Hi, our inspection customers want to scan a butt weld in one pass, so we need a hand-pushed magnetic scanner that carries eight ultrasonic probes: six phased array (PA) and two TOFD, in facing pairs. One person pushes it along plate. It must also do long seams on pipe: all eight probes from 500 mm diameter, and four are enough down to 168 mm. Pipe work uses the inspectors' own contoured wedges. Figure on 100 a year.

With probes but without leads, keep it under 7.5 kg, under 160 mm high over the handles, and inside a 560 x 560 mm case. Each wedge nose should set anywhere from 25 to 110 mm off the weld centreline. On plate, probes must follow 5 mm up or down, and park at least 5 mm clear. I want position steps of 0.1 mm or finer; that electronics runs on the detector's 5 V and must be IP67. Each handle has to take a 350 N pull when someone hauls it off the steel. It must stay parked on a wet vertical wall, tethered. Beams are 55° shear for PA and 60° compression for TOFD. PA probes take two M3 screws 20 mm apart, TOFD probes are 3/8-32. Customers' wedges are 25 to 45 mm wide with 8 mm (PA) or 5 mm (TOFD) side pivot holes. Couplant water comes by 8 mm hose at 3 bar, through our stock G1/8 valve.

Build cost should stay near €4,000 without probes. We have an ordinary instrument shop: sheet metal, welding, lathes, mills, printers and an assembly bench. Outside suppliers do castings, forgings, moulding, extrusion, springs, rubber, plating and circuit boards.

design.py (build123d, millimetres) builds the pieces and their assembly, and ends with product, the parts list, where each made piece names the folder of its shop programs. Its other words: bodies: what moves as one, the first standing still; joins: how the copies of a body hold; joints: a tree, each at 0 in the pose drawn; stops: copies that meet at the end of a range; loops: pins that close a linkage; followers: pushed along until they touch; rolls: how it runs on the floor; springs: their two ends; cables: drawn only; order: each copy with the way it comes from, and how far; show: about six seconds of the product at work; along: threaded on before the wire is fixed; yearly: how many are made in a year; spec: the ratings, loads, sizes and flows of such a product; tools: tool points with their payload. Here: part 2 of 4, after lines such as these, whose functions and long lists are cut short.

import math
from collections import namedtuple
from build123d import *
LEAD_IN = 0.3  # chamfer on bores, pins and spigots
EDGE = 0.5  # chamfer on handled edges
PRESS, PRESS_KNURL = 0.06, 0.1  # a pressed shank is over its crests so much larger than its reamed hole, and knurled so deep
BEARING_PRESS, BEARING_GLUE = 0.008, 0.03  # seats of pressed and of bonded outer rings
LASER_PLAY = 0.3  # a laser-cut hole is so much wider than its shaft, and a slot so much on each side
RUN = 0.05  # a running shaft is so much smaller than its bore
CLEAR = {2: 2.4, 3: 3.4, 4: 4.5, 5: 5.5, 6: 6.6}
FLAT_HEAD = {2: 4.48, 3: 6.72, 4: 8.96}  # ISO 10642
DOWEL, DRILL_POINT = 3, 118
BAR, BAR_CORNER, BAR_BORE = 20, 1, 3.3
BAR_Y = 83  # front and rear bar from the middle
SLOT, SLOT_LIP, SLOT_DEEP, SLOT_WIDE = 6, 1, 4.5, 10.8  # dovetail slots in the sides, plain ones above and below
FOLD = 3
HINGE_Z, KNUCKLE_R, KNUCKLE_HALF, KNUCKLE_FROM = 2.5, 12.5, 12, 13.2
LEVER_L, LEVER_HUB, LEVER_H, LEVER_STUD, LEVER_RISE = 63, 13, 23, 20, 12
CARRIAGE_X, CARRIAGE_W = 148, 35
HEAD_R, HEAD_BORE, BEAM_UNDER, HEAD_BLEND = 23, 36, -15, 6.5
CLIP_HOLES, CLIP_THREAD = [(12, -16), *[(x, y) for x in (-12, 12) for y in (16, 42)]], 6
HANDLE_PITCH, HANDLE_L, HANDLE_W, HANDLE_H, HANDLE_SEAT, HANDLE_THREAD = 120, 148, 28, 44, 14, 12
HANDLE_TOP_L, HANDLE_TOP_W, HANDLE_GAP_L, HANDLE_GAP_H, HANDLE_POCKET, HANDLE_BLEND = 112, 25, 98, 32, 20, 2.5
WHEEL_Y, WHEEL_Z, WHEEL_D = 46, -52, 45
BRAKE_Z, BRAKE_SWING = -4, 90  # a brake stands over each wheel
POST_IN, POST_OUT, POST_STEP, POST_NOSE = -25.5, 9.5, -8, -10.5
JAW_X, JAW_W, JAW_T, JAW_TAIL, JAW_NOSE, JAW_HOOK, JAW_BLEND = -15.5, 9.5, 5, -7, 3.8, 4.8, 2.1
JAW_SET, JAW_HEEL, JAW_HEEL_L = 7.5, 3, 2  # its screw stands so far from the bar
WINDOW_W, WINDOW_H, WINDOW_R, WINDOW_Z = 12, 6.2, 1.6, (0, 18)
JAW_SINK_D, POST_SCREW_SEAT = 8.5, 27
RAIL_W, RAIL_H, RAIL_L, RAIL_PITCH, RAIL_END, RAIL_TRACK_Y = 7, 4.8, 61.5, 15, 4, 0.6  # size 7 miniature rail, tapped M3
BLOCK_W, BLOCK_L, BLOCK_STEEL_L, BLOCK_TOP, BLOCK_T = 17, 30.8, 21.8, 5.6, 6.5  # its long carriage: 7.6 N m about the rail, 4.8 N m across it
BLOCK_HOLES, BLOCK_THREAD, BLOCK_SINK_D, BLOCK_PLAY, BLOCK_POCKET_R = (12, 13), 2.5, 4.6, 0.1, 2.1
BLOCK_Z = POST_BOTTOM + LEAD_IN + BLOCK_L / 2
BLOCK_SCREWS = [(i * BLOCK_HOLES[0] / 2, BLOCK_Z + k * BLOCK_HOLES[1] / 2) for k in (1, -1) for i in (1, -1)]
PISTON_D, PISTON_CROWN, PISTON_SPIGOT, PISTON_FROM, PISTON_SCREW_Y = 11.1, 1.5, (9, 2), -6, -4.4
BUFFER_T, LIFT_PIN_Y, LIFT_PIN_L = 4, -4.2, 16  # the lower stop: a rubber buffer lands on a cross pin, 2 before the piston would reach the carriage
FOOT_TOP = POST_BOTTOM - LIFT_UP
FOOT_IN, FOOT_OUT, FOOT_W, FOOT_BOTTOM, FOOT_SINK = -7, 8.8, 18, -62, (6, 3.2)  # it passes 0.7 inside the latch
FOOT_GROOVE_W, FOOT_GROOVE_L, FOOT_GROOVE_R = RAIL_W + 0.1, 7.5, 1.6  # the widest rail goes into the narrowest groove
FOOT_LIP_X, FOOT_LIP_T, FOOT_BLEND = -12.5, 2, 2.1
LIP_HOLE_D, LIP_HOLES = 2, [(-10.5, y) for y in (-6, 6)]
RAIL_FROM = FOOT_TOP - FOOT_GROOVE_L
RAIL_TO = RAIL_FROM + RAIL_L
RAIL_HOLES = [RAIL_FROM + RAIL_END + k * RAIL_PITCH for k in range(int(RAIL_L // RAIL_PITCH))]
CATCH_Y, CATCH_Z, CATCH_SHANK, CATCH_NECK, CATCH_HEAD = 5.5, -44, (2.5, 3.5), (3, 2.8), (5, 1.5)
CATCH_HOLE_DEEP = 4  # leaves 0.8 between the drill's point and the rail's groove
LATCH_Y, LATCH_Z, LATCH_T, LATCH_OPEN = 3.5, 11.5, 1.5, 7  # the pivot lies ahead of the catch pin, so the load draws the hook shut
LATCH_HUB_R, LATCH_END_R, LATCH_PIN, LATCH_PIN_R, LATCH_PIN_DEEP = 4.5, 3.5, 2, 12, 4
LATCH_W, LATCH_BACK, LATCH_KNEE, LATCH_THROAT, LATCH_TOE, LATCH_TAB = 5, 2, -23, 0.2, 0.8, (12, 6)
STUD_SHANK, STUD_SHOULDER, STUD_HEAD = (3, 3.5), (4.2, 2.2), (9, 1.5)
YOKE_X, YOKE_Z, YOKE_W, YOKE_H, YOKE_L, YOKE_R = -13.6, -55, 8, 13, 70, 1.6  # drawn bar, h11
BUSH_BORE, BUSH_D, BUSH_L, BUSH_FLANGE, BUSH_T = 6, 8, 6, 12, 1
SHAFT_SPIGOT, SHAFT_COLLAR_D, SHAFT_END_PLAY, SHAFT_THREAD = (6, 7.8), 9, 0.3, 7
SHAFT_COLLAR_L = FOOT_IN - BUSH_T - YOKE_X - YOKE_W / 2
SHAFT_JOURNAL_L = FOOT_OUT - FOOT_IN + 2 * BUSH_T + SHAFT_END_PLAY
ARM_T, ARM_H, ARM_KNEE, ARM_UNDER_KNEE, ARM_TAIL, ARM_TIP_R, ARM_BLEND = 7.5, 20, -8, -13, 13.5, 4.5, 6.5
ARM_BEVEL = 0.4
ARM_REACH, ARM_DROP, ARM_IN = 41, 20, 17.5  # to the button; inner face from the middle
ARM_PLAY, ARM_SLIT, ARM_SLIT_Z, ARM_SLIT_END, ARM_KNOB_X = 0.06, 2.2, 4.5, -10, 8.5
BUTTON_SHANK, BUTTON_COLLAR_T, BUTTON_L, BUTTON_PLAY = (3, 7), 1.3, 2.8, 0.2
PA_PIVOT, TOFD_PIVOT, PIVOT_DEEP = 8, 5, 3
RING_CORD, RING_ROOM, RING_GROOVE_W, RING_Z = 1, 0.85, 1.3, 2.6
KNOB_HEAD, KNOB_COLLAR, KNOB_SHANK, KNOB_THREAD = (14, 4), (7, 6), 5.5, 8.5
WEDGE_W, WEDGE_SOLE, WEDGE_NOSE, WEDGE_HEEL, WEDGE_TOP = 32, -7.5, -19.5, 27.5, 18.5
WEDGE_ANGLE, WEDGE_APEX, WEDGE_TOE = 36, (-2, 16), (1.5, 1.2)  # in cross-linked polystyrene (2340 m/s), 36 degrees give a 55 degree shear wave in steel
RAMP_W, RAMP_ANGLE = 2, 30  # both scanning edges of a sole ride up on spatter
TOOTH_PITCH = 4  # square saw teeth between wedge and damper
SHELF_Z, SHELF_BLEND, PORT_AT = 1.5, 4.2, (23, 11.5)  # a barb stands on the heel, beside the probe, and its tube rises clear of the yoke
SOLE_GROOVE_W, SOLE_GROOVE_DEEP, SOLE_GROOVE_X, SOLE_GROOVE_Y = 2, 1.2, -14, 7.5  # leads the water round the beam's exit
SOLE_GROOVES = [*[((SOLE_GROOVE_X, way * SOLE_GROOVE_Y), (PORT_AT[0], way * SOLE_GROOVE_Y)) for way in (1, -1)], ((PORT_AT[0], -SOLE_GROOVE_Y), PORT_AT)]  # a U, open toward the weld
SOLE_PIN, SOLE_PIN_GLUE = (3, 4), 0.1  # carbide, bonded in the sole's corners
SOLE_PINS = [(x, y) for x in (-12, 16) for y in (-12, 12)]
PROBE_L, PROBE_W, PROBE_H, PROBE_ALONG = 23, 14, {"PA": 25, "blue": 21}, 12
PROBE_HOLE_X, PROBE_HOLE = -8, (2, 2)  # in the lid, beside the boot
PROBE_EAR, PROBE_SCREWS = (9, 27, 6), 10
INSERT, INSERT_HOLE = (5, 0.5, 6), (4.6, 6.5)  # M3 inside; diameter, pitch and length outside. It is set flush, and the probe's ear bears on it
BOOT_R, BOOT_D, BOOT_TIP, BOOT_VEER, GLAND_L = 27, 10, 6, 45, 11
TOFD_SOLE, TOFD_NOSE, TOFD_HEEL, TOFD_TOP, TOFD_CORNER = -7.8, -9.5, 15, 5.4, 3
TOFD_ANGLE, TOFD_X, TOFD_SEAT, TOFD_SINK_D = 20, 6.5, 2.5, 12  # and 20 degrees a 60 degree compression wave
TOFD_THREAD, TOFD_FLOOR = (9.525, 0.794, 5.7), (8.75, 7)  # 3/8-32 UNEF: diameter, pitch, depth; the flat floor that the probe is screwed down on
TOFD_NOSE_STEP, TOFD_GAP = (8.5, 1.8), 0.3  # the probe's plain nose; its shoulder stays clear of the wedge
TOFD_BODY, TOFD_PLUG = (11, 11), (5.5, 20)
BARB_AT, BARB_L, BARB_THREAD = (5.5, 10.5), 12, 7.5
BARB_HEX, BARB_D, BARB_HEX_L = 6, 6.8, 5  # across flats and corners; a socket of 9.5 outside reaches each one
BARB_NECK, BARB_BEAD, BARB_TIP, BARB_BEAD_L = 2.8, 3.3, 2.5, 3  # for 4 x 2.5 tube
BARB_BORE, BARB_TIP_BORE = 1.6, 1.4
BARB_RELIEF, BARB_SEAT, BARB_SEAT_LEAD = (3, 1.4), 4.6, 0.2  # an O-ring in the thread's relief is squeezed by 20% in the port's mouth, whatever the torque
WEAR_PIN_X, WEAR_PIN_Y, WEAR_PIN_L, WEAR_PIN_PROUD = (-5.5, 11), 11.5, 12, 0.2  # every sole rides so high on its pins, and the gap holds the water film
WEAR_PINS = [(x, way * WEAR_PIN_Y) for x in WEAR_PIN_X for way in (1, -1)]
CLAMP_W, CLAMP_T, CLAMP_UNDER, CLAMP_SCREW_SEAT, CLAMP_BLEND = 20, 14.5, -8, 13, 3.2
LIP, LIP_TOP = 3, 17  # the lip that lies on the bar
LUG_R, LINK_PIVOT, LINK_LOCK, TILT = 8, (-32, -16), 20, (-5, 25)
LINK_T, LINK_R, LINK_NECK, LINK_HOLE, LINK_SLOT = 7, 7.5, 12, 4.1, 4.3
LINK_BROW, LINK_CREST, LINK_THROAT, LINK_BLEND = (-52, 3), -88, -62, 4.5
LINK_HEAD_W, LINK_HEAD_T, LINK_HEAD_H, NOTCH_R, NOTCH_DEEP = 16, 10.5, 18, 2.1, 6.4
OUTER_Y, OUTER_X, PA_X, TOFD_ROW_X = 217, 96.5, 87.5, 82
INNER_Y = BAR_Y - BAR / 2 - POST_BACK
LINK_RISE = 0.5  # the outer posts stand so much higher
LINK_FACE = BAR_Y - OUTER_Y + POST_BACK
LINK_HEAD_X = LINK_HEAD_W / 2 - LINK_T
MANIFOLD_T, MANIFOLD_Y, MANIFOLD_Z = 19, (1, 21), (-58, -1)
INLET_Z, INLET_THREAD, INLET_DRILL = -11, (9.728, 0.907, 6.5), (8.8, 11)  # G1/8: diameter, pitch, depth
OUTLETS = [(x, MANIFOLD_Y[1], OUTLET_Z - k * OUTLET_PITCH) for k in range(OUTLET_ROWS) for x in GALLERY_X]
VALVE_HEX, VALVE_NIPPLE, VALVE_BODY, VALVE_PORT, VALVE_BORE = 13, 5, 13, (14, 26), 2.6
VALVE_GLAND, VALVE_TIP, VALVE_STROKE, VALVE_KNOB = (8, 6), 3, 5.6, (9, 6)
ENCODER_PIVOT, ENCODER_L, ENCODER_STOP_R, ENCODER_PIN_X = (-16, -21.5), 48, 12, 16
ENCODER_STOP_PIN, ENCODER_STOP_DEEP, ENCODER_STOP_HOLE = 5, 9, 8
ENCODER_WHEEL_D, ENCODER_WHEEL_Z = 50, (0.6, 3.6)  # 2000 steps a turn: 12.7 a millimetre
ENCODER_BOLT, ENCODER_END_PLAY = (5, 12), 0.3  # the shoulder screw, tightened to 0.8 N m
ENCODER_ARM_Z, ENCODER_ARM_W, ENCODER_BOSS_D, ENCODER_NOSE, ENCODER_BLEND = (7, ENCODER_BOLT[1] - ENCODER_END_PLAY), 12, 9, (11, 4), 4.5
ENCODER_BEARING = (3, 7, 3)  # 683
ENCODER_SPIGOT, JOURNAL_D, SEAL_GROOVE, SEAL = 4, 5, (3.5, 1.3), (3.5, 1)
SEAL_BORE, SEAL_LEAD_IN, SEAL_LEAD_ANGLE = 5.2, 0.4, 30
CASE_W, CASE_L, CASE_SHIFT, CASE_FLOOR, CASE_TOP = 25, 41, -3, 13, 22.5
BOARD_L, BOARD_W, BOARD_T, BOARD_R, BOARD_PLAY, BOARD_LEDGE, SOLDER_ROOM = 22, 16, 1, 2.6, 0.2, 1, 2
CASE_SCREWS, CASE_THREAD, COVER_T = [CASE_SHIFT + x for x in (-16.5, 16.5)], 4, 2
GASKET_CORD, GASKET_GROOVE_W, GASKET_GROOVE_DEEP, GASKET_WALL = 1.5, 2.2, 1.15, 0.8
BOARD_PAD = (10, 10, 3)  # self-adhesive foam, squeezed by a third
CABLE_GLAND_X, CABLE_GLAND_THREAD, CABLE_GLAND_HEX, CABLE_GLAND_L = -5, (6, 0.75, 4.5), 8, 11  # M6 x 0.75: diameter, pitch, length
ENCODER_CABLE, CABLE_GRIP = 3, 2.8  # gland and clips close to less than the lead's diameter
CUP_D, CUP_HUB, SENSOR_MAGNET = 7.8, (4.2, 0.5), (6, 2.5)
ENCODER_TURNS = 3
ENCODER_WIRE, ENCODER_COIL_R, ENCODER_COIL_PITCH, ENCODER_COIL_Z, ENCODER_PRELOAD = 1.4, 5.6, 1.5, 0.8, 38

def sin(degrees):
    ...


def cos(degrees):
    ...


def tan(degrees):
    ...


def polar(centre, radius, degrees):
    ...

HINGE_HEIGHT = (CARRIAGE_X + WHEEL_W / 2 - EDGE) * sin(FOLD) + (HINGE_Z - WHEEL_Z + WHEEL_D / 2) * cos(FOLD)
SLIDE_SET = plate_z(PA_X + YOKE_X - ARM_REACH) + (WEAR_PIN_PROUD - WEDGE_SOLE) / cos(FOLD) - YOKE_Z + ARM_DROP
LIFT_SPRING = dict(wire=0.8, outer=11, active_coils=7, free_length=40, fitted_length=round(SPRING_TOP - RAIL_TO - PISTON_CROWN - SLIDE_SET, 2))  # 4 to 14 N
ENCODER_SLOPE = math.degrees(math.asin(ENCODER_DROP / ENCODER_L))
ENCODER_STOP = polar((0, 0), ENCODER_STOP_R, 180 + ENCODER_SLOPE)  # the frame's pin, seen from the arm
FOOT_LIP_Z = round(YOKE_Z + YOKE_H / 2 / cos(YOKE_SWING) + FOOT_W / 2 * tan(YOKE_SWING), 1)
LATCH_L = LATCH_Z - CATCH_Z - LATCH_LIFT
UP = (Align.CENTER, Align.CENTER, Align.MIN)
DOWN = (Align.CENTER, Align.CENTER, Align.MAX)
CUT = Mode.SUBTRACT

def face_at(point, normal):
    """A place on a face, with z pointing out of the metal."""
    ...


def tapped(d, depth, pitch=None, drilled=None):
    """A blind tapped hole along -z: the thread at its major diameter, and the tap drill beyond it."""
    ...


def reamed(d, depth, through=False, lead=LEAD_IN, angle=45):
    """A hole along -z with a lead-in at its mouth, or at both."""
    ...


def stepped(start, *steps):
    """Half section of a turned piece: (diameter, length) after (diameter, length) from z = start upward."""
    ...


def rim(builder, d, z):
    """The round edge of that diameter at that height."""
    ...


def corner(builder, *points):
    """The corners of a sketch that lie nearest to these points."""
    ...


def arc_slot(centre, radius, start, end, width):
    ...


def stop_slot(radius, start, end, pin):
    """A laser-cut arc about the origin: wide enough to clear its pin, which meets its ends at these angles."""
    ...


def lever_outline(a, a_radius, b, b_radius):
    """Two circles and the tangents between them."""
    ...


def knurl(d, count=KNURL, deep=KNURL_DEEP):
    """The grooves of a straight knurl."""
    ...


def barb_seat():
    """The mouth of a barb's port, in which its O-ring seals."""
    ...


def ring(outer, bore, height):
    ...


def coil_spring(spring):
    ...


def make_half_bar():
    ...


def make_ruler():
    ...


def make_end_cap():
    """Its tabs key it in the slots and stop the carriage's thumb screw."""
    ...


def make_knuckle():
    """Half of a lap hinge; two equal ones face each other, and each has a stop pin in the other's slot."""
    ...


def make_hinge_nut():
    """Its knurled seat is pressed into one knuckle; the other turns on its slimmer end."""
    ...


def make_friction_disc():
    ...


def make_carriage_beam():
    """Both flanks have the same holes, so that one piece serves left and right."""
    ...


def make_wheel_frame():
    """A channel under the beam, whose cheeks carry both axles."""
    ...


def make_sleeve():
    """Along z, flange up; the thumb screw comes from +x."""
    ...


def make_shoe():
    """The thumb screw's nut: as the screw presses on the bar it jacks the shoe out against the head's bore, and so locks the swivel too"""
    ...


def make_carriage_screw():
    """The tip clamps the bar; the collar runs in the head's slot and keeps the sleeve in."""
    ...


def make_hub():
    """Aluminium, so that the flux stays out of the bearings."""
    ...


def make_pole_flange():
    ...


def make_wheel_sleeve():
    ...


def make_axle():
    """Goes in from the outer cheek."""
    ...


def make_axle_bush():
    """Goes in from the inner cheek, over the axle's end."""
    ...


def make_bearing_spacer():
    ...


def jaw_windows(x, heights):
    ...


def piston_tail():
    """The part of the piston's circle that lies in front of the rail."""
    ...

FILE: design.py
def make_piston():
    """Its crown lies on the rail's end and takes the spring."""
    with BuildPart() as piston:
        revolve(stepped(RAIL_TO, (PISTON_D, PISTON_CROWN), PISTON_SPIGOT), Axis.Z)
        chamfer(rim(piston, PISTON_SPIGOT[0], RAIL_TO + PISTON_CROWN + PISTON_SPIGOT[1]), EDGE)
        with BuildSketch(Plane.XY.offset(RAIL_TO)):
            add(piston_tail())
        extrude(amount=PISTON_FROM - RAIL_TO)
        with Locations(face_at((0, -PISTON_D / 2, RAIL_HOLES[-1]), (0, -1, 0))):
            CounterSinkHole(CLEAR[3] / 2, FLAT_HEAD[3] / 2 + PISTON_D / 2 + PISTON_SCREW_Y, counter_sink_angle=90)
    return piston.part


def make_buffer():  # 80 Shore A, bonded under the piston's tail
    with BuildPart() as buffer:
        extrude(piston_tail(), amount=BUFFER_T)
    return buffer.part


def make_lift_spring():
    return coil_spring(LIFT_SPRING)


def make_foot():
    """Hangs on the rail and carries the yoke's swivel; the lip over the yoke beam limits the swivel. With two catch pins it suits either post."""
    half = FOOT_W / 2
    with BuildPart() as foot:
        with BuildSketch(Plane.XZ) as side:
            Polygon((FOOT_IN, FOOT_BOTTOM), (FOOT_OUT, FOOT_BOTTOM), (FOOT_OUT, FOOT_TOP), (FOOT_IN, FOOT_TOP),
                    (FOOT_LIP_X, FOOT_LIP_Z + FOOT_LIP_T), (FOOT_LIP_X, FOOT_LIP_Z), (FOOT_IN, FOOT_LIP_Z), align=None)
            fillet(corner(side, (FOOT_IN, FOOT_TOP), (FOOT_IN, FOOT_LIP_Z)), FOOT_BLEND)
        extrude(amount=half, both=True)
        with BuildSketch(Plane.XZ.offset(RAIL_H / 2)):  # the screw draws the rail on to this groove's floor
            with Locations((0, FOOT_TOP)):
                RectangleRounded(FOOT_GROOVE_W, 2 * (FOOT_GROOVE_L + FOOT_GROOVE_R), FOOT_GROOVE_R)
        extrude(amount=-FOOT_W, mode=CUT)
        with BuildSketch(Plane.XZ.offset(half)):
            with Locations((0, FOOT_TOP)):
                SlotCenterToCenter(2 * (FOOT_TOP - RAIL_HOLES[0]), FOOT_SINK[0], rotation=90)
        extrude(amount=-FOOT_SINK[1], mode=CUT)
        with Locations(face_at((0, 0, RAIL_HOLES[0]), (0, 1, 0))):
            Hole(CLEAR[3] / 2)
        with Locations(face_at((FOOT_OUT, 0, YOKE_Z), (1, 0, 0))):
            add(reamed(BUSH_D, FOOT_OUT - FOOT_IN, through=True), mode=CUT)
        with Locations(*[face_at((FOOT_OUT, way * CATCH_Y, CATCH_Z), (1, 0, 0)) for way in (1, -1)]):
            add(reamed(CATCH_SHANK[0], CATCH_HOLE_DEEP, lead=LEAD_IN / 2), mode=CUT)
        with Locations(*[(*at, FOOT_TOP) for at in LIP_HOLES]):
            Hole(LIP_HOLE_D / 2)
    return foot.part


def make_latch():
    """Hangs from its stud and hooks under the foot's pin."""
    pin, (tab, tab_h) = CATCH_NECK[0] / 2, LATCH_TAB
    throat, seat = CATCH_Y - LATCH_Y + pin + LATCH_THROAT, -LATCH_L - pin
    roof, heel = seat + 2 * LATCH_W, seat - LATCH_TOE - LATCH_W
    hook = [(LATCH_BACK - LATCH_W, 0), (LATCH_BACK - LATCH_W, LATCH_KNEE - 2), (throat, roof - 3), (throat, seat), (0, seat), (0, seat - LATCH_TOE), (LATCH_W, heel),
            (throat + LATCH_END_R, heel), (throat + LATCH_END_R, roof - tab_h), (tab, roof - tab_h), (tab, roof), (throat + LATCH_END_R, roof), (LATCH_BACK, LATCH_KNEE), (LATCH_BACK, 0)]
    with BuildPart() as latch:
        with BuildSketch() as side:
            Polygon(*hook, align=None)
            fillet(corner(side, *hook[7:12]), 1.5)
            add(lever_outline((0, 0), LATCH_HUB_R, polar((0, 0), LATCH_PIN_R, 90 - LATCH_OPEN / 2), LATCH_END_R))
            Circle((STUD_SHOULDER[0] + LASER_PLAY) / 2, mode=CUT)
            add(stop_slot(LATCH_PIN_R, 90 - LATCH_OPEN, 90, LATCH_PIN), mode=CUT)
        extrude(amount=LATCH_T)
    return latch.part


def headed_pin(shank, neck, head):
    """Its knurled shank is pressed in up to the neck."""
    pressed = (shank[0] + PRESS, shank[1])
    with BuildPart() as pin:
        revolve(stepped(-shank[1], pressed, neck, head), Axis.Z)
        chamfer(rim(pin, pressed[0], -shank[1]) + rim(pin, head[0], neck[1] + head[1]), LEAD_IN)
    return pin.part


def make_latch_stud():
    return headed_pin(STUD_SHANK, STUD_SHOULDER, STUD_HEAD)


def make_catch_pin():
    return headed_pin(CATCH_SHANK, CATCH_NECK, CATCH_HEAD)


def make_yoke_beam():
    with BuildPart() as beam:
        with BuildSketch(Plane.XZ):
            RectangleRounded(YOKE_W, YOKE_H, YOKE_R)
        extrude(amount=YOKE_L / 2, both=True)
        with Locations(face_at((YOKE_W / 2, 0, 0), (1, 0, 0))):
            add(reamed(SHAFT_SPIGOT[0], YOKE_W), mode=CUT)
    return beam.part


def make_yoke_shaft():
    """Its knurled spigot is pressed into the beam up to the collar."""
    spigot, journal = (SHAFT_SPIGOT[0] + PRESS, SHAFT_SPIGOT[1]), (BUSH_BORE - RUN, SHAFT_JOURNAL_L)
    end = SHAFT_COLLAR_L + SHAFT_JOURNAL_L
    with BuildPart() as shaft:
        revolve(stepped(-spigot[1], spigot, (SHAFT_COLLAR_D, SHAFT_COLLAR_L), journal), Axis.Z)
        chamfer(rim(shaft, spigot[0], -spigot[1]) + rim(shaft, journal[0], end), LEAD_IN)
        with Locations((0, 0, end)):
            add(tapped(3, SHAFT_THREAD), mode=CUT)
    return shaft.part


def make_yoke_arm():
    """About the beam; the thumb screw draws the slit tail shut on it."""
    tip, top = (-ARM_REACH, -ARM_DROP), ARM_H / 2
    knee, under = (ARM_KNEE, top), (ARM_UNDER_KNEE, -top)

    def tangent(point, way):
        toward = math.degrees(math.atan2(point[1] - tip[1], point[0] - tip[0]))
        return polar(tip, ARM_TIP_R, toward + way * math.degrees(math.acos(ARM_TIP_R / math.dist(point, tip))))

    with BuildPart() as arm:
        with BuildSketch(Plane.XZ) as side:
            Polygon(tangent(under, -1), under, (ARM_TAIL, -top), (ARM_TAIL, top), knee, tangent(knee, 1), align=None)
            fillet(corner(side, under), ARM_BLEND)
            with Locations(tip):
                Circle(ARM_TIP_R)
        extrude(amount=ARM_T / 2, both=True)
        flanks = arm.edges().group_by(Axis.Y)
        chamfer([e for e in flanks[0] + flanks[-1] if e.center().X < ARM_TAIL - ARM_BEVEL], ARM_BEVEL)
        with BuildSketch(Plane.XZ):
            RectangleRounded(YOKE_W + ARM_PLAY, YOKE_H + ARM_PLAY, YOKE_R)
            with Locations((ARM_TAIL, ARM_SLIT_Z)):
                SlotOverall(2 * (ARM_TAIL - ARM_SLIT_END), ARM_SLIT)
        extrude(amount=ARM_T, both=True, mode=CUT)
        with Locations(face_at((tip[0], ARM_T / 2, tip[1]), (0, 1, 0))):
            add(reamed(BUTTON_SHANK[0], ARM_T, through=True), mode=CUT)
        with Locations((ARM_KNOB_X, 0, top)):
            CounterBoreHole(2, CLEAR[4] / 2, top - ARM_SLIT_Z)  # M4 below the slit
    return arm.part


def pivot_button(hole):
    shank, d = (BUTTON_SHANK[0] + PRESS, BUTTON_SHANK[1]), hole - BUTTON_PLAY
    with BuildPart() as button:
        revolve(stepped(-shank[1], shank, (hole + 1, BUTTON_COLLAR_T), (d, BUTTON_L)), Axis.Z)
        chamfer(rim(button, shank[0], -shank[1]) + rim(button, d, BUTTON_COLLAR_T + BUTTON_L), LEAD_IN)
        with BuildSketch(Plane.XZ):  # the O-ring's groove
            with Locations((hole / 2 - RING_ROOM, RING_Z)):
                Rectangle(RING_CORD, RING_GROOVE_W, align=(Align.MIN, Align.CENTER))
        revolve(axis=Axis.Z, mode=CUT)
    return button.part


def make_pa_button():
    return pivot_button(PA_PIVOT)


def make_tofd_button():
    return pivot_button(TOFD_PIVOT)


def make_thumb_screw():
    """M4, with a plain shank on which a link can turn."""
    top, end = KNOB_COLLAR[1] + KNOB_HEAD[1], -KNOB_SHANK - KNOB_THREAD
    with BuildPart() as screw:
        revolve(stepped(end, (4, KNOB_THREAD + KNOB_SHANK), KNOB_COLLAR, KNOB_HEAD), Axis.Z)
        chamfer(rim(screw, 4, end) + rim(screw, KNOB_HEAD[0], top), EDGE)
        with BuildSketch(Plane.XY.offset(top)):
            add(knurl(KNOB_HEAD[0]))
        extrude(amount=-KNOB_HEAD[1], mode=CUT)
    return screw.part


PROBE_AT = polar(WEDGE_APEX, PROBE_ALONG, -WEDGE_ANGLE)
PROBE_SEAT = Pos(PROBE_AT[0], 0, PROBE_AT[1]) * Rot(0, WEDGE_ANGLE, 0)
TOFD_PROBE_SEAT = Pos(TOFD_X, 0, TOFD_TOP) * Rot(0, TOFD_ANGLE, 0) * Pos(0, 0, -TOFD_SEAT)
PORT_SEAT = Pos(*PORT_AT, SHELF_Z)
WEDGE_TIP = (WEDGE_NOSE + WEDGE_TOE[0], WEDGE_SOLE + WEDGE_TOE[1])
TOOTH_SLOPE = math.degrees(math.atan2(WEDGE_APEX[1] - WEDGE_TIP[1], WEDGE_APEX[0] - WEDGE_TIP[0]))
TOOTH_SEAT = Pos(WEDGE_TIP[0], 0, WEDGE_TIP[1]) * Rot(0, -TOOTH_SLOPE, 0)  # x up the joint, z toward the damper
TOOTH_DEEP, TEETH = TOOTH_PITCH / 2, WEDGE_W // TOOTH_PITCH


def tooth_gaps(count, height):
    """V grooves up the joint of wedge and damper: a row of bars that stand on edge, their middles so high above it."""
    with BuildPart(mode=Mode.PRIVATE) as gaps:
        with BuildSketch(Plane.YZ):
            with Locations((0, height)):
                with GridLocations(TOOTH_PITCH, 0, count, 1):
                    RegularPolygon(TOOTH_DEEP, 4)
        extrude(amount=WEDGE_W, both=True)
    return gaps.part


def sole_ramps(sole):
    with BuildSketch(Plane.YZ, mode=Mode.PRIVATE) as ramps:
        Polygon((WEDGE_W / 2 - RAMP_W, sole), (WEDGE_W / 2, sole), (WEDGE_W / 2, sole + RAMP_W * tan(RAMP_ANGLE)), align=None)
        mirror(about=Plane.YZ)
    return ramps.sketch


def make_pa_wedge():  # machined from cross-linked polystyrene plate
    shelf = (WEDGE_APEX[0] + (WEDGE_APEX[1] - SHELF_Z) / tan(WEDGE_ANGLE), SHELF_Z)
    crest = polar(WEDGE_APEX, TOOTH_DEEP / sin(TOOTH_SLOPE + WEDGE_ANGLE), 180 - WEDGE_ANGLE)
    nose = (WEDGE_NOSE, crest[1] - (crest[0] - WEDGE_NOSE) * tan(TOOTH_SLOPE))
    pilot_r, pilot_deep = INSERT_HOLE[0] / 2, INSERT_HOLE[1]
    with BuildPart() as wedge:
        with BuildSketch(Plane.XZ) as side:
            Polygon((WEDGE_TIP[0], WEDGE_SOLE), (WEDGE_HEEL, WEDGE_SOLE), (WEDGE_HEEL, SHELF_Z), shelf, crest, nose, (WEDGE_NOSE, WEDGE_TIP[1]), align=None)
            fillet(corner(side, shelf), SHELF_BLEND)
        extrude(amount=WEDGE_W / 2, both=True)
        with Locations(TOOTH_SEAT):
            add(tooth_gaps(TEETH + 1, TOOTH_DEEP), mode=CUT)
        extrude(sole_ramps(WEDGE_SOLE), amount=WEDGE_W, both=True, mode=CUT)
        with BuildSketch(Plane.XY.offset(WEDGE_SOLE)):
            for a, b in SOLE_GROOVES:
                SlotCenterPoint(((a[0] + b[0]) / 2, (a[1] + b[1]) / 2), b, SOLE_GROOVE_W)
        extrude(amount=SOLE_GROOVE_DEEP, mode=CUT)
        with Locations(*[(x, y, WEDGE_SOLE) for x, y in SOLE_PINS]):
            Cylinder((SOLE_PIN[0] + SOLE_PIN_GLUE) / 2, SOLE_PIN[1] - WEAR_PIN_PROUD, align=UP, mode=CUT)
        with Locations(PORT_SEAT):
            Hole(2)  # M4; the water runs on through it to the groove
            add(barb_seat(), mode=CUT)
        with Locations(*[face_at((0, way * WEDGE_W / 2, 0), (0, way, 0)) for way in (1, -1)]):
            add(reamed(PA_PIVOT, PIVOT_DEEP), mode=CUT)
        with Locations(*[PROBE_SEAT * Pos(0, way * PROBE_SCREWS, 0) for way in (1, -1)]):
            Cylinder(pilot_r, pilot_deep, align=DOWN, mode=CUT)
            with Locations((0, 0, -pilot_deep)):
                Cone(0, pilot_r, pilot_r / tan(DRILL_POINT / 2), align=DOWN, mode=CUT)  # the drill's point
    return wedge.part


def make_damper():
    """The teeth scatter the sole's echo into it."""
    with BuildPart() as damper:
        with BuildSketch(Plane.XZ):
            Polygon((WEDGE_NOSE, WEDGE_TIP[1]), WEDGE_TIP, WEDGE_APEX, (WEDGE_APEX[0], WEDGE_TOP), (WEDGE_NOSE, WEDGE_TOP), align=None)
        extrude(amount=WEDGE_W / 2, both=True)
        with Locations(TOOTH_SEAT):
            add(tooth_gaps(TEETH, 0), mode=CUT)
    return damper.part


def make_tofd_wedge():  # machined from cross-linked polystyrene plate
    d, pitch, depth = TOFD_THREAD
    with BuildPart() as wedge:
        with BuildSketch(Plane.XY.offset(TOFD_SOLE)):
            with Locations(((TOFD_NOSE + TOFD_HEEL) / 2, 0)):
                RectangleRounded(TOFD_HEEL - TOFD_NOSE, WEDGE_W, TOFD_CORNER)
        extrude(amount=TOFD_TOP - TOFD_SOLE)
        extrude(sole_ramps(TOFD_SOLE), amount=WEDGE_W, both=True, mode=CUT)
        with Locations(*[face_at((0, way * WEDGE_W / 2, 0), (0, way, 0)) for way in (1, -1)]):
            add(reamed(TOFD_PIVOT, PIVOT_DEEP), mode=CUT)
        with Locations(TOFD_PROBE_SEAT):
            Cylinder(TOFD_SINK_D / 2, TOFD_TOP, align=UP, mode=CUT)
            add(tapped(d, depth, pitch, TOFD_FLOOR), mode=CUT)
        with Locations(*[(BARB_AT[0], way * BARB_AT[1], TOFD_TOP) for way in (1, -1)]):
            Hole(2)  # M4; the water runs on through it to the sole
            add(barb_seat(), mode=CUT)
        with Locations(*[(x, y, TOFD_TOP) for x, y in WEAR_PINS]):
            Hole(1.5)  # M3
    return wedge.part


def make_barb():
    """Screwed in lightly by its hexagon, until that seats."""
    bead = BARB_L - BARB_BEAD_L
    with BuildPart() as barb:
        revolve(stepped(-BARB_THREAD, (4, BARB_THREAD - BARB_RELIEF[1]), BARB_RELIEF, (BARB_D, BARB_HEX_L), (BARB_NECK, bead - BARB_HEX_L)), Axis.Z)
        chamfer(rim(barb, 4, -BARB_THREAD), LEAD_IN)
        with Locations((0, 0, bead)):
            Cone(BARB_BEAD / 2, BARB_TIP / 2, BARB_BEAD_L, align=UP)
        extrude(socket(BARB_HEX, 0), amount=BARB_L, both=True, mode=Mode.INTERSECT)
        Hole(BARB_TIP_BORE / 2)
        with Locations((0, 0, BARB_HEX_L)):
            Cylinder(BARB_BORE / 2, BARB_HEX_L + BARB_THREAD, align=DOWN, mode=CUT)
    return barb.part


# ---------------------------------------------------------------- link arms

LOCK_AT = polar(LINK_PIVOT, LINK_LOCK, 180)
CLAMP_JAW_Y = -BAR / 2 - JAW_SET


def make_link_clamp():
    face, front = -BAR / 2, -BAR / 2 - CLAMP_T
    with BuildPart() as clamp:
        with BuildSketch(Plane.YZ):
            Polygon((front, CLAMP_UNDER), (face, CLAMP_UNDER), (face, BAR / 2), (face + LIP, BAR / 2), (face + LIP, LIP_TOP), (front, LIP_TOP), align=None)
        extrude(amount=CLAMP_W / 2, both=True)
        with BuildSketch(Plane.YZ) as lug:  # the link lies against it
            low = LINK_PIVOT[1] - LUG_R
            Polygon((LOCK_AT[0], low), (front, low), (face, CLAMP_UNDER - 4), (face, 0), (front, 0), (front, CLAMP_UNDER), (LOCK_AT[0], CLAMP_UNDER), align=None)
            fillet(corner(lug, (front, CLAMP_UNDER)), CLAMP_BLEND)
            with Locations(LOCK_AT):
                Circle(LUG_R)
        extrude(amount=CLAMP_W / 2)
        extrude(jaw_windows(0, WINDOW_Z[:1]), amount=-front, mode=CUT)
        with Locations((0, CLAMP_JAW_Y, LIP_TOP)):
            CounterBoreHole(CLEAR[4] / 2, JAW_SINK_D / 2, LIP_TOP - CLAMP_SCREW_SEAT, depth=LIP_TOP + WINDOW_H / 2 + 2)
        with Locations(*[face_at((0, *at), (1, 0, 0)) for at in (LINK_PIVOT, LOCK_AT)]):
            Hole(2)  # M4
    return clamp.part


def make_link():
    """Its head repeats the bar's slot, so that a post clamps to either."""
    top, root = BAR / 2 + LINK_RISE, LINK_FACE + LINK_HEAD_T
    heel, throat = polar(LINK_PIVOT, LINK_LOCK, 180 - TILT[0]), (LINK_THROAT, top - LINK_NECK)
    with BuildPart() as link:
        with BuildSketch(Plane.YZ) as side:
            with BuildLine():
                neck = Polyline(polar(LINK_PIVOT, LINK_R, 55), LINK_PIVOT, heel, polar(heel, LINK_R, 190), throat, (root, throat[1]),
                                (root, top - LINK_HEAD_H), (root - 1, top - LINK_HEAD_H), (root - 1, top), (LINK_CREST, top))
                brow = TangentArc(neck @ 1, LINK_BROW, tangent=(1, 0))
                Line(brow @ 1, neck @ 0)
            make_face()
            fillet(corner(side, throat, (root, throat[1])), LINK_BLEND)
            fillet(corner(side, LINK_BROW), 6 * LINK_BLEND)
            add(lever_outline(LINK_PIVOT, LINK_R, heel, LINK_R))
            add(arc_slot(LINK_PIVOT, LINK_LOCK, 180 - TILT[1], 180 - TILT[0], LINK_SLOT), mode=CUT)
            with Locations(LINK_PIVOT):
                Circle(LINK_HOLE / 2, mode=CUT)
        extrude(amount=-LINK_T)
        with BuildSketch(Plane.YZ.offset(-LINK_T)) as head:
            with Locations((LINK_FACE, top)):
                Rectangle(LINK_HEAD_T, LINK_HEAD_H, align=(Align.MIN, Align.MAX))
            apex, floor = (NOTCH_DEEP, SLOT / 2 + NOTCH_DEEP - SLOT_LIP), (NOTCH_DEEP, -SLOT / 2)
            notch = [(LINK_FACE + y, LINK_RISE + z) for y, z in ((0, -SLOT / 2), floor, apex, (SLOT_LIP, SLOT / 2), (0, SLOT / 2))]
            Polygon(*notch, align=None, mode=CUT)
            fillet(corner(head, *notch[1:3]), NOTCH_R)
        extrude(amount=LINK_HEAD_W)
    return link.part



CASE_AT = (ENCODER_L + CASE_SHIFT, 0)
BOARD_Z = CASE_TOP - SOLDER_ROOM - BOARD_T
CABLE_GLAND_AT = (ENCODER_L + CABLE_GLAND_X, CASE_W / 2, (CASE_FLOOR + BOARD_Z) / 2)


def round_the_board(margin):
    with BuildSketch(mode=Mode.PRIVATE) as outline:
        RectangleRounded(BOARD_L + 2 * margin, BOARD_W + 2 * margin, BOARD_R)
    return outline.sketch


def round_the_opening(margin):
    with BuildSketch(mode=Mode.PRIVATE) as outline:
        RectangleRounded(BOARD_L + 2 * (BOARD_PLAY + margin), BOARD_W + 2 * (BOARD_PLAY + margin), BOARD_R + margin)
    return outline.sketch

def make_encoder_arm():
    """Swing arm and case in one: seal bore and bearing seat lie on one axis, the middle of the sensor room and the board's ledge 3 nearer the pivot."""
    low, high = ENCODER_ARM_Z
    with BuildPart() as arm:
        with BuildSketch(Plane.XY.offset(low)) as plan:
            for end in (CASE_AT, ENCODER_STOP):
                add(lever_outline((0, 0), ENCODER_ARM_W / 2, end, ENCODER_ARM_W / 2))
            with Locations(CASE_AT):
                SlotOverall(CASE_L, CASE_W)
            fillet(corner(plan, (ENCODER_ARM_W / 4, -ENCODER_ARM_W / 2), *[(CASE_AT[0] - CASE_L / 2, way * ENCODER_ARM_W / 2) for way in (1, -1)]), ENCODER_BLEND)
        extrude(amount=high - low)
        with BuildSketch(Plane.XY.offset(low)):
            with Locations(CASE_AT):
                SlotOverall(CASE_L, CASE_W)
        extrude(amount=CASE_TOP - low)
        with Locations((0, 0, low)):
            Cylinder(ENCODER_BOSS_D / 2, low, align=DOWN)
        with Locations((ENCODER_L, 0, low)):
            Cylinder(ENCODER_NOSE[0] / 2, low - ENCODER_NOSE[1], align=DOWN)
        for floor, margin in ((BOARD_Z, BOARD_PLAY), (CASE_FLOOR, -BOARD_LEDGE / 2)):  # the board's bed, and the sensor room
            with BuildSketch(Plane.XY.offset(floor)):
                with Locations(CASE_AT):
                    add(round_the_board(margin))
            extrude(amount=CASE_TOP, mode=CUT)
        with BuildSketch(Plane.XY.offset(CASE_TOP)):  # the O-ring's groove
            with Locations(CASE_AT):
                add(round_the_opening(GASKET_WALL + GASKET_GROOVE_W))
                add(round_the_opening(GASKET_WALL), mode=CUT)
        extrude(amount=-GASKET_GROOVE_DEEP, mode=CUT)
        with Locations((ENCODER_L, 0, CASE_FLOOR)):
            add(reamed(ENCODER_BEARING[1] + BEARING_GLUE, CASE_FLOOR - low), mode=CUT)
        with Locations(face_at((ENCODER_L, 0, ENCODER_NOSE[1]), (0, 0, -1))):
            add(reamed(SEAL_BORE, low, lead=SEAL_LEAD_IN, angle=SEAL_LEAD_ANGLE), mode=CUT)
        with Locations((0, 0, high)):
            add(reamed(ENCODER_BOLT[0] + RUN, high, through=True), mode=CUT)
        with Locations((*ENCODER_STOP, high)):
            Hole(ENCODER_STOP_HOLE / 2)
        with Locations((ENCODER_PIN_X, 0, high)):
            Hole(DOWEL / 2)
        with Locations(*[(ENCODER_L + x, 0, CASE_TOP) for x in CASE_SCREWS]):
            add(tapped(2, CASE_THREAD + 1), mode=CUT)
        with Locations(face_at(CABLE_GLAND_AT, (0, 1, 0))):
            Hole(CABLE_GLAND_THREAD[0] / 2, CASE_W / 4)  # M6 x 0.75
    return arm.part


def make_encoder_cover():
    with BuildPart() as cover:
        with BuildSketch():
            with Locations((CASE_SHIFT, 0)):
                SlotOverall(CASE_L, CASE_W)
            with Locations(*[(x, 0) for x in CASE_SCREWS]):
                Circle(CLEAR[2] / 2, mode=CUT)
        extrude(amount=COVER_T)
    return cover.part


def make_encoder_board():
    with BuildPart() as board:
        extrude(round_the_board(0), amount=BOARD_T)
    return board.part


def make_board_pad():
    with BuildPart() as pad:
        Box(*BOARD_PAD, align=UP)
    return pad.part


SEAL_Z = (ENCODER_NOSE[1] + ENCODER_ARM_Z[0]) / 2


def make_encoder_wheel():
    """The tread is finely knurled, so that it grips on wet plate."""
    low, high = ENCODER_WHEEL_Z
    with BuildPart() as wheel:
        revolve(stepped(low, (ENCODER_WHEEL_D, high - low)), Axis.Z)
        chamfer(wheel.edges().filter_by(GeomType.CIRCLE), LEAD_IN)
        with Locations((0, 0, high)):
            add(reamed(ENCODER_SPIGOT, high - low), mode=CUT)
    return wheel.part


def make_encoder_shaft():
    """Spigot for the wheel, journal with the seal's groove, shoulder, and the bearings' seat."""
    (low, high), shoulder, shaft = ENCODER_WHEEL_Z, ENCODER_ARM_Z[0], ENCODER_BEARING[0]
    groove, end = SEAL_Z - SEAL_GROOVE[1] / 2, CASE_FLOOR + CUP_HUB[1] + 1
    with BuildPart() as part:
        revolve(stepped(low, (ENCODER_SPIGOT + PRESS, high - low), (JOURNAL_D, groove - high), SEAL_GROOVE, (JOURNAL_D, shoulder - groove - SEAL_GROOVE[1] - 0.2),
                        (shaft + 1.2, 0.2), (shaft, end - shoulder)), Axis.Z)
        chamfer(rim(part, shaft, end) + rim(part, ENCODER_SPIGOT + PRESS, low), LEAD_IN)
    return part.part


def make_magnet_cup():
    """Bonded on the shaft's end: it holds the bearings' inner rings and carries the magnet."""
    top = CUP_HUB[1] + 1 + SENSOR_MAGNET[1]
    with BuildPart() as cup:
        revolve(stepped(0, CUP_HUB, (CUP_D, top - CUP_HUB[1])), Axis.Z)
        with Locations((0, 0, top)):
            CounterBoreHole(ENCODER_BEARING[0] / 2 + 0.025, SENSOR_MAGNET[0] / 2 + 0.05, SENSOR_MAGNET[1])
    return cup.part


def encoder_spring_path():
    """Where the first leg leaves the coil (degrees), how far the coil winds, and both legs' lengths; each leg lies against a pin."""
    outside = ENCODER_COIL_R + ENCODER_WIRE / 2
    first = 180 + ENCODER_SLOPE + math.degrees(math.acos((outside + ENCODER_STOP_PIN / 2) / ENCODER_STOP_R))
    last = -math.degrees(math.acos((outside + DOWEL / 2) / ENCODER_PIN_X))
    return first, (last - first) % 360 + ENCODER_TURNS * 360, ENCODER_STOP_R, ENCODER_PIN_X


def make_encoder_spring():
    first, wound, leg_in, leg_out = encoder_spring_path()
    with BuildPart() as spring:
        path = Edge.make_helix(ENCODER_COIL_PITCH, ENCODER_COIL_PITCH * wound / 360, ENCODER_COIL_R, (0, 0, ENCODER_COIL_Z)).rotate(Axis.Z, first)
        with BuildSketch(Plane(path @ 0, z_dir=path % 0)):
            Circle(ENCODER_WIRE / 2)
        sweep(path=path, is_frenet=True)
        for end, length, heading in zip(spring.faces().filter_by(GeomType.PLANE).sort_by(Axis.Z), (leg_in, leg_out), (first - 90, first + wound + 90)):
            extrude(end, amount=length, dir=(cos(heading), sin(heading), 0))
    return spring.part


# ---------------------------------------------------------------- bought parts

CAP_HEAD = {2: (3.8, 1.5), 3: (5.5, 2.5), 4: (7, 3)}  # ISO 4762: head, key
BUTTON_HEAD = {3: (5.7, 1.65, 2), 6: (10.5, 3.3, 4)}  # ISO 7380: head, height, key


def socket(key, top):
    with BuildSketch(Plane.XY.offset(top), mode=Mode.PRIVATE) as hexagon:
        RegularPolygon(key / 2, 6, major_radius=False)
    return hexagon.sketch


def cap_screw(d, length):
    head, key = CAP_HEAD[d]
    with BuildPart() as screw:
        revolve(stepped(-length, (d, length), (head, d)), Axis.Z)
        chamfer(rim(screw, d, -length) + rim(screw, head, d), d / 10)
        extrude(socket(key, d), amount=-0.55 * d, mode=CUT)
    return screw.part


def button_screw(d, length):
    head, height, key = BUTTON_HEAD[d]
    with BuildPart() as screw:
        with BuildSketch(Plane.XZ):
            with BuildLine():
                side = Polyline((0.7 * key, height), (0, height), (0, -length), (0.4 * d, -length), (d / 2, d / 10 - length), (d / 2, 0), (head / 2, 0), (head / 2, 0.15 * height))
                RadiusArc(side @ 1, side @ 0, -0.6 * head)
            make_face()
        revolve(axis=Axis.Z)
        extrude(socket(key, height), amount=-0.6 * height, mode=CUT)
    return screw.part


def countersunk_screw(d, length):
    head = FLAT_HEAD[d]
    with BuildPart() as screw:
        with BuildSketch(Plane.XZ):
            Polygon((0, 0), (0, -length), (0.4 * d, -length), (d / 2, d / 10 - length), (d / 2, (d - head) / 2), (head / 2, 0), align=None)
        revolve(axis=Axis.Z)
        extrude(socket(0.625 * d, 0), amount=-0.44 * d, mode=CUT)
    return screw.part


def set_screw(d, length):
    with BuildPart() as screw:
        Cylinder(d / 2, length, align=DOWN)
        chamfer(rim(screw, d, -length), d / 10)
        extrude(socket(d / 2, 0), amount=-0.4 * d, mode=CUT)
    return screw.part


def make_encoder_bolt():
    """A shoulder screw, M4; the shoulder's end is z = 0."""
    d, length = ENCODER_BOLT
    with BuildPart() as screw:
        revolve(stepped(-8, (4, 6), (3, 2), (d - 0.02, length), (9, 4)), Axis.Z)
        chamfer(rim(screw, 4, -8) + rim(screw, 9, length + 4), 0.4)
        extrude(socket(2.5, length + 4), amount=-2, mode=CUT)
    return screw.part


def dowel(d, length):
    with BuildPart() as pin:
        Cylinder(d / 2, length, align=UP)
        chamfer(pin.edges().filter_by(GeomType.CIRCLE), d / 10)
    return pin.part


def spring_pin(d, length):
    """ISO 8752, as it sits in its hole."""
    with BuildPart() as pin:
        Cylinder(d / 2, length, align=UP)
        chamfer(pin.edges().filter_by(GeomType.CIRCLE), d / 10)
        Hole(0.3 * d)
        Box(d, d / 15, length, align=(Align.MAX, Align.CENTER, Align.MIN), mode=CUT)
    return pin.part


def bearing_rings(bore, outside, width):
    split = bore + 0.32 * (outside - bore)
    return ring(split, bore, width), ring(outside, split + 0.1, width)


def make_bush():
    with BuildPart() as bush:
        revolve(stepped(BUSH_T - BUSH_L, (BUSH_D, BUSH_L - BUSH_T), (BUSH_FLANGE, BUSH_T)), Axis.Z)
        chamfer(rim(bush, BUSH_D, BUSH_T - BUSH_L), LEAD_IN)
        Hole(BUSH_BORE / 2)
    return bush.part


def o_ring(bore, cord):
    with BuildPart() as seal:
        Torus((bore + cord) / 2, cord / 2)
    return seal.part


def make_encoder_gasket():
    """An O-ring as it lies round the inner wall of its groove, stretched by 3%."""
    path = round_the_opening(GASKET_WALL + GASKET_CORD / 2).wire()
    with BuildPart() as gasket:
        with BuildSketch(Plane(path @ 0, z_dir=path % 0)):
            Circle(GASKET_CORD / 2)
        sweep(path=path)
    return gasket.part


def make_probe_insert():
    d, _, length = INSERT
    with BuildPart() as insert:
        Cylinder(d / 2, length, align=DOWN)
        chamfer(rim(insert, d, -length), EDGE)
        Hole(1.5)  # M3
    return insert.part


def make_rail():
    with BuildPart() as rail:
        with BuildSketch(Plane.XY.offset(RAIL_FROM)):
            Rectangle(RAIL_W, RAIL_H)
            with Locations((RAIL_W / 2, RAIL_TRACK_Y), (-RAIL_W / 2, RAIL_TRACK_Y)):
                Circle(0.6, mode=CUT)  # ball tracks
        extrude(amount=RAIL_L)
        with Locations(*[face_at((0, 0, z), (0, 1, 0)) for z in RAIL_HOLES]):
            Hole(1.5)  # M3
    return rail.part


def make_rail_block():
    with BuildPart() as block:
        for length, smaller in ((BLOCK_STEEL_L, 0), (BLOCK_L, LEAD_IN)):  # the steel block, and its end caps
            with BuildSketch(Plane.XY.offset(BLOCK_Z)):
                with Locations((0, BLOCK_TOP - smaller)):
                    Rectangle(BLOCK_W - 2 * smaller, BLOCK_T - smaller, align=(Align.CENTER, Align.MAX))
                Rectangle(RAIL_W + 0.1, RAIL_H + 0.1, mode=CUT)
                with Locations((RAIL_W / 2, RAIL_TRACK_Y), (-RAIL_W / 2, RAIL_TRACK_Y)):
                    Circle(0.56)  # the rows of balls
            extrude(amount=length / 2, both=True)
        with Locations(*[face_at((x, BLOCK_TOP, z), (0, 1, 0)) for x, z in BLOCK_SCREWS]):
            add(tapped(2, BLOCK_THREAD, drilled=(1.6, BLOCK_THREAD + 0.7)), mode=CUT)
    return block.part


def make_handle():
    with BuildPart() as handle:
        for z, length, width in ((0, HANDLE_L, HANDLE_W), (HANDLE_H, HANDLE_TOP_L, HANDLE_TOP_W)):
            with BuildSketch(Plane.XY.offset(z)):
                x, y = width / 2, length / 2 - 3
                with BuildLine():
                    ThreePointArc((x, y), (0, y + 3), (-x, y))
                    Line((-x, y), (-x, -y))
                    ThreePointArc((-x, -y), (0, -y - 3), (x, -y))
                    Line((x, -y), (x, y))
                make_face()
        loft(ruled=True)
        fillet(handle.edges().group_by(Axis.Z)[-1] + handle.edges().filter_by_position(Axis.Z, 1, HANDLE_H - 1), HANDLE_BLEND)
        with BuildSketch(Plane.YZ) as gap:
            Trapezoid(HANDLE_GAP_L, HANDLE_GAP_H, 80, align=(Align.CENTER, Align.MIN))
            fillet(gap.vertices().group_by(Axis.Y)[-1], 10)
        extrude(amount=HANDLE_W, both=True, mode=CUT)
        fillet([e for e in handle.edges(Select.NEW) if e.center().Z > 1], HANDLE_BLEND)
        with BuildSketch(Plane.XY.offset(HANDLE_SEAT)):
            with GridLocations(0, HANDLE_PITCH + HANDLE_POCKET, 1, 2):
                RectangleRounded(HANDLE_POCKET, HANDLE_POCKET + 16, 3)
        extrude(amount=HANDLE_H, mode=CUT)
        with GridLocations(0, HANDLE_PITCH, 1, 2):
            Hole(CLEAR[6] / 2)
    return handle.part


def make_clamping_lever():
    with BuildPart() as lever:
        for x, z, width, height in ((0, LEVER_H - 5.5, 10, 9), (0.45 * LEVER_L, LEVER_H - 2.5, 9.5, 6.5), (LEVER_L, LEVER_H + 1.5, 8, 4.5)):
            with BuildSketch(Plane((x, 0, z), x_dir=(0, 1, 0), z_dir=(1, 0, 0))):
                RectangleRounded(width, height, 1.5)
        loft()
        revolve(stepped(-LEVER_STUD, (6, LEVER_STUD), (10, 4), (LEVER_HUB, LEVER_H - 4)), Axis.Z)
        chamfer(rim(lever, 6, -LEVER_STUD), 0.6)
        with Locations((0, 0, LEVER_H)):
            Cylinder(3.5, 1, align=UP)  # the screw that keeps the lever on its teeth
        extrude(socket(3, LEVER_H + 1), amount=-2.5, mode=CUT)
    return lever.part


def array_probe(kind):
    height = PROBE_H[kind]
    with BuildPart() as probe:
        Box(PROBE_L, PROBE_W, height, align=UP)
        chamfer(probe.edges().filter_by(Axis.Z) + probe.edges().group_by(Axis.Z)[-1], 0.6)
        with BuildSketch():
            SlotOverall(PROBE_EAR[1], PROBE_EAR[0], rotation=90)
        extrude(amount=PROBE_EAR[2])
        with GridLocations(0, 2 * PROBE_SCREWS, 1, 2):
            Hole(CLEAR[3] / 2)
        with Locations(*[(0, way * (PROBE_W / 2 + 19), 0.7 * height) for way in (1, -1)]):
            Sphere(20, mode=CUT)  # finger dimples
        if kind == "PA":
            with Locations((PROBE_HOLE_X, 0, height)):
                Hole(PROBE_HOLE[0] / 2, PROBE_HOLE[1])
    return probe.part


def bent(radius, degrees):
    """The end of an arc that starts along z and turns toward y."""
    return Pos(0, radius * (1 - cos(degrees)), radius * sin(degrees)) * Rot(-degrees, 0, 0)


def make_probe_boot():
    """It gives to the cable, which passes in front of the post."""
    with BuildPart() as boot:
        for k in range(4):
            with BuildSketch(Plane(bent(BOOT_R, k * BOOT_VEER / 3))):
                Circle((BOOT_D + k * (BOOT_TIP - BOOT_D) / 3) / 2)
        loft()
    return boot.part


def make_probe_gland():
    with BuildPart() as gland:
        revolve(stepped(0, (7, 2), (8, GLAND_L - 5), (6, 3)), Axis.Z)
        extrude(socket(8.5, 2), amount=4)
    return gland.part


def make_tofd_probe():
    with BuildPart() as probe:
        thread = (TOFD_THREAD[0], TOFD_FLOOR[1] - TOFD_NOSE_STEP[1] + TOFD_GAP)
        revolve(stepped(-TOFD_FLOOR[1], TOFD_NOSE_STEP, thread, (TOFD_BODY[0], TOFD_BODY[1] - TOFD_GAP)), Axis.Z)
        chamfer(rim(probe, *TOFD_BODY), 1.5)
    return probe.part


def make_tofd_connector():
    d, length = TOFD_PLUG
    with BuildPart() as connector:
        revolve(stepped(0, (d - 1, 0.15 * length), (d, 0.3 * length), (d - 1, 0.1 * length), (d, 0.15 * length), (d - 1.5, 0.3 * length)), Axis.Z)
    return connector.part


VALVE_Z = VALVE_NIPPLE + VALVE_BODY / 2
VALVE_NUT = VALVE_BODY / 2 + VALVE_GLAND[1]


def make_valve_body():
    """The tube goes in from +y, the needle from +x."""
    with BuildPart() as valve:
        with Locations((0, 0, VALVE_Z)):
            Box(VALVE_BODY, VALVE_BODY, VALVE_BODY)
        chamfer(valve.edges().filter_by(Axis.Z), 1)
        Cylinder(INLET_THREAD[0] / 2, INLET_THREAD[2] - 1, align=DOWN)
        extrude(socket(VALVE_HEX, 0), amount=VALVE_NIPPLE)
        with Locations(face_at((0, VALVE_BODY / 2, VALVE_Z), (0, 1, 0))):
            Cylinder(VALVE_PORT[0] / 2 - 0.5, VALVE_PORT[1] - VALVE_BODY / 2 - 3, align=UP)
            Cylinder(5, VALVE_PORT[1] - VALVE_BODY / 2, align=UP)
        with Locations(face_at((0, VALVE_PORT[1], VALVE_Z), (0, 1, 0))):
            Cylinder(VALVE_PORT[0] / 2, 1.5, align=DOWN)  # release collar
            CounterBoreHole(VALVE_BORE / 2, 4.05, 17, depth=VALVE_PORT[1])
        with Locations((0, 0, VALVE_Z)):
            Cylinder(VALVE_BORE / 2, 2 * VALVE_BODY, align=DOWN, mode=CUT)
        with Locations(face_at((VALVE_NUT, 0, VALVE_Z), (1, 0, 0))):
            Cylinder(VALVE_GLAND[0] / 2, VALVE_GLAND[1], align=DOWN)
            with Locations((0, 0, -2)):
                add(extrude(socket(VALVE_GLAND[0] + 0.2, 0), amount=2, mode=Mode.PRIVATE))  # gland nut
            Hole(2, VALVE_NUT + VALVE_STROKE - VALVE_TIP + 1)  # M4
    return valve.part


def make_valve_needle():
    under = VALVE_NUT + VALVE_STROKE
    with BuildPart() as needle:
        revolve(stepped(VALVE_TIP, (4, under - VALVE_TIP), VALVE_KNOB), Axis.Z)
        chamfer(rim(needle, VALVE_KNOB[0], under + VALVE_KNOB[1]), 1)
    return needle.part


def make_cable_gland():
    (d, _, thread), neck = CABLE_GLAND_THREAD, CABLE_GLAND_HEX - 2
    with BuildPart() as gland:
        revolve(stepped(-thread, (d, thread), (neck, CABLE_GLAND_L)), Axis.Z)
        chamfer(rim(gland, d, -thread) + rim(gland, neck, CABLE_GLAND_L), EDGE)
        extrude(socket(CABLE_GLAND_HEX, 0), amount=3)
        extrude(socket(CABLE_GLAND_HEX, 4.5), amount=5)
        with Locations(face_at((0, 0, -thread), (0, 0, -1))):
            CounterBoreHole(CABLE_GRIP / 2, ENCODER_CABLE / 2 + 0.2, 2 * thread)
    return gland.part


CLIP_REACH = 6.5


def make_cable_clip():
    loop = ENCODER_CABLE / 2
    with BuildPart() as clip:
        with BuildSketch(Plane.XZ):
            with Locations((CLIP_REACH, loop + 1)):
                Circle(loop + 1)
            with Locations((-3.5, 0)):
                Rectangle(CLIP_REACH + 3.5, 1, align=Align.MIN)
            with Locations((CLIP_REACH, loop + 1)):
                Circle(CABLE_GRIP / 2, mode=CUT)
        extrude(amount=3, both=True)
        Hole(1.6)
    return clip.part


ARRAY_PLUG, ROUND_PLUG = (44, 30, 14), (9, 36)


def make_array_plug():
    """Lies on z = 0; the cable comes in along +x. One corner of the shroud is cut off as its key."""
    length, width, height = ARRAY_PLUG
    with BuildPart() as plug:
        with BuildSketch() as plan:
            Polygon((0, -6), (12, -width / 2), (length, -width / 2), (length, width / 2), (12, width / 2), (0, 6), align=None)
            fillet(plan.vertices(), 2)
        extrude(amount=height)
        with BuildSketch(Plane.YZ.offset(length)) as shroud:
            with Locations((0, height / 2)):
                Rectangle(width - 6, height - 5)
            chamfer(shroud.vertices()[0], 3)
        extrude(amount=6)
    return plug.part


def make_round_plug():
    """A push-pull plug with its key, along z from the cable."""
    d, length = ROUND_PLUG
    with BuildPart() as plug:
        revolve(stepped(0, (d - 3, 10), (d, length - 18), (d - 2, 8)), Axis.Z)
        with Locations((0, d / 2 - 1, length - 8)):
            Box(1, 1.2, 5, align=UP)
        with Locations((0, 0, length)):
            Hole(d / 2 - 1.6, 5)
    return plug.part


# ---------------------------------------------------------------- layout

SIDE, END = {-1: "left", 1: "right"}, {-1: "front", 1: "rear"}
QUARTERS = [(side, end) for end in END for side in SIDE]
X, Y, Z = Vector(1, 0, 0), Vector(0, 1, 0), Vector(0, 0, 1)


def half(side):
    return Pos(0, 0, HINGE_HEIGHT) * Rot(0, side * FOLD, 0) * Pos(0, 0, -HINGE_Z)


def about_face(way):
    return Rot(0, 0, 0 if way > 0 else 180)


def placed(origin, z_dir, x_dir):
    return Plane(origin=origin, x_dir=x_dir, z_dir=z_dir).location


def point(frame, *xyz):
    return [round(v, 4) for v in (frame * Pos(*xyz)).position]


def way(frame, direction):
    return [round(v, 6) for v in (frame * Pos(direction)).position - frame.position]


BARS = [half(side) * Pos(0, end * BAR_Y, 0) * about_face(side) for side, end in QUARTERS]
HINGES = [BARS[QUARTERS.index((end, end))] * placed((0, 0, HINGE_Z), Y, X) for end in END]  # on the knuckle that has the nut; z toward the lever
CARRIAGES = {side: half(side) * Pos(side * CARRIAGE_X, 0, 0) for side in SIDE}
HEADS = [CARRIAGES[side] * placed((0, end * BAR_Y, 0), side * X, end * Y) for side, end in QUARTERS]
WHEELS = [CARRIAGES[side] * placed((0, end * WHEEL_Y, WHEEL_Z), side * X, Y) for side, end in QUARTERS]
BRAKES = [CARRIAGES[side] * placed((0, end * WHEEL_Y, BRAKE_Z), side * X, -end * Y) for side, end in QUARTERS]  # x along the lever, toward the carriage's middle
LINKS = [half(side) * Pos(side * (OUTER_X + JAW_X), end * BAR_Y, 0) * about_face(-end) * Pos(-LINK_HEAD_X, 0, 0) for side, end in QUARTERS]
MANIFOLD = CARRIAGES[1] * Pos(-CARRIAGE_W / 2, 0, 0)
VALVE = MANIFOLD * placed((-MANIFOLD_T / 2, MANIFOLD_Y[1], INLET_Z), Y, -X)
ENCODER_SEAT = CARRIAGES[-1] * placed((-CARRIAGE_W / 2, *ENCODER_PIVOT), -X, (0, -cos(ENCODER_SLOPE), -sin(ENCODER_SLOPE)))
ENCODER = ENCODER_SEAT * Pos(0, 0, ENCODER_END_PLAY / 2)
ENCODER_SHAFT = ENCODER * Pos(ENCODER_L, 0, 0)
CABLE_GLAND = ENCODER * placed(CABLE_GLAND_AT, Y, X)
CLIPS = [CARRIAGES[-1] * Pos(x, y, HEAD_R) for x, y in CLIP_HOLES if x > 0 and y in (-16, 42)]

# post: x as its piece has it, +y toward what it is clamped to; slide, yoke, wedge: x outward
Holder = namedtuple("Holder", "name row side hand kind carrier post slide yoke wedge")
ROWS = [("PA", OUTER_X, -OUTER_Y, 1), ("PA", PA_X, -INNER_Y, -1), ("TOFD", TOFD_ROW_X, INNER_Y, 1), ("blue", OUTER_X, OUTER_Y, -1)]


def holder(row, side):
    kind, x, y, facing = ROWS[row - 1]
    outer = abs(y) == OUTER_Y
    at = half(side) * Pos(side * x, y, LINK_RISE * outer)
    slide = at * about_face(side) * Pos(0, 0, SLIDE_SET)
    yoke = slide * Pos(YOKE_X, 0, YOKE_Z)
    carrier = f"{END[1 if y > 0 else -1]} {SIDE[side]} {'link' if outer else 'post'}"
    return Holder(f"{SIDE[side]} {row}", row, side, side * facing, kind, carrier, at * about_face(facing), slide, yoke, yoke * Pos(-ARM_REACH, 0, -ARM_DROP) * Rot(0, -FOLD, 0))


HOLDERS = [holder(row, side) for row in (1, 2, 4, 3) for side in SIDE]
ARRAYS, TOFDS = HOLDERS[:6], HOLDERS[6:]
BOTH = (1, -1)
BARBS = [*[h.wedge * Pos(BARB_AT[0], w * BARB_AT[1], TOFD_TOP) for h in TOFDS for w in BOTH], *[h.wedge * PORT_SEAT for h in ARRAYS], *[MANIFOLD * face_at(at, Y) for at in OUTLETS]]


def latch_seat(h):
    """On the post's outer face, z outward, x toward the post's back."""
    return h.post * placed((h.hand * POST_OUT, LATCH_Y, LATCH_Z), h.hand * X, Y)


def buttons_of(h):
    """On the inner face of each arm, z toward the wedge."""
    return [h.wedge * face_at((0, w * ARM_IN, 0), -w * Y) for w in BOTH]


def probe_top(h):
    """y toward the post's front."""
    return h.wedge * PROBE_SEAT * Pos(0, 0, PROBE_H[h.kind]) * about_face(-h.hand)


PLUGS = {"left 1": (-350, -52, 175), "right 1": (335, -145, 25), "left 2": (-362, -14, 185), "right 2": (360, 18, -30), "left 4": (-342, -92, 215), "right 4": (372, 55, -25),
         "left 3": (-368, 14, 180), "right 3": (-372, 28, 175), "encoder": (-376, 42, 170)}
PLUG_AT = {name: Pos(x, y, 0) * Rot(0, 0, heading) for name, (x, y, heading) in PLUGS.items()}
ROUND_PLUG_LIES = Pos(0, 0, ROUND_PLUG[0] / 2) * placed((0, 0, 0), X, Y)

if __name__ == "__main__":
    half_bar, ruler, end_cap, knuckle, hinge_nut, friction_disc = make_half_bar(), make_ruler(), make_end_cap(), make_knuckle(), make_hinge_nut(), make_friction_disc()
    carriage_beam, wheel_frame, sleeve, shoe, carriage_screw, handle = make_carriage_beam(), make_wheel_frame(), make_sleeve(), make_shoe(), make_carriage_screw(), make_handle()
    hub, pole_flange, wheel_sleeve, axle, axle_bush, bearing_spacer = make_hub(), make_pole_flange(), make_wheel_sleeve(), make_axle(), make_axle_bush(), make_bearing_spacer()
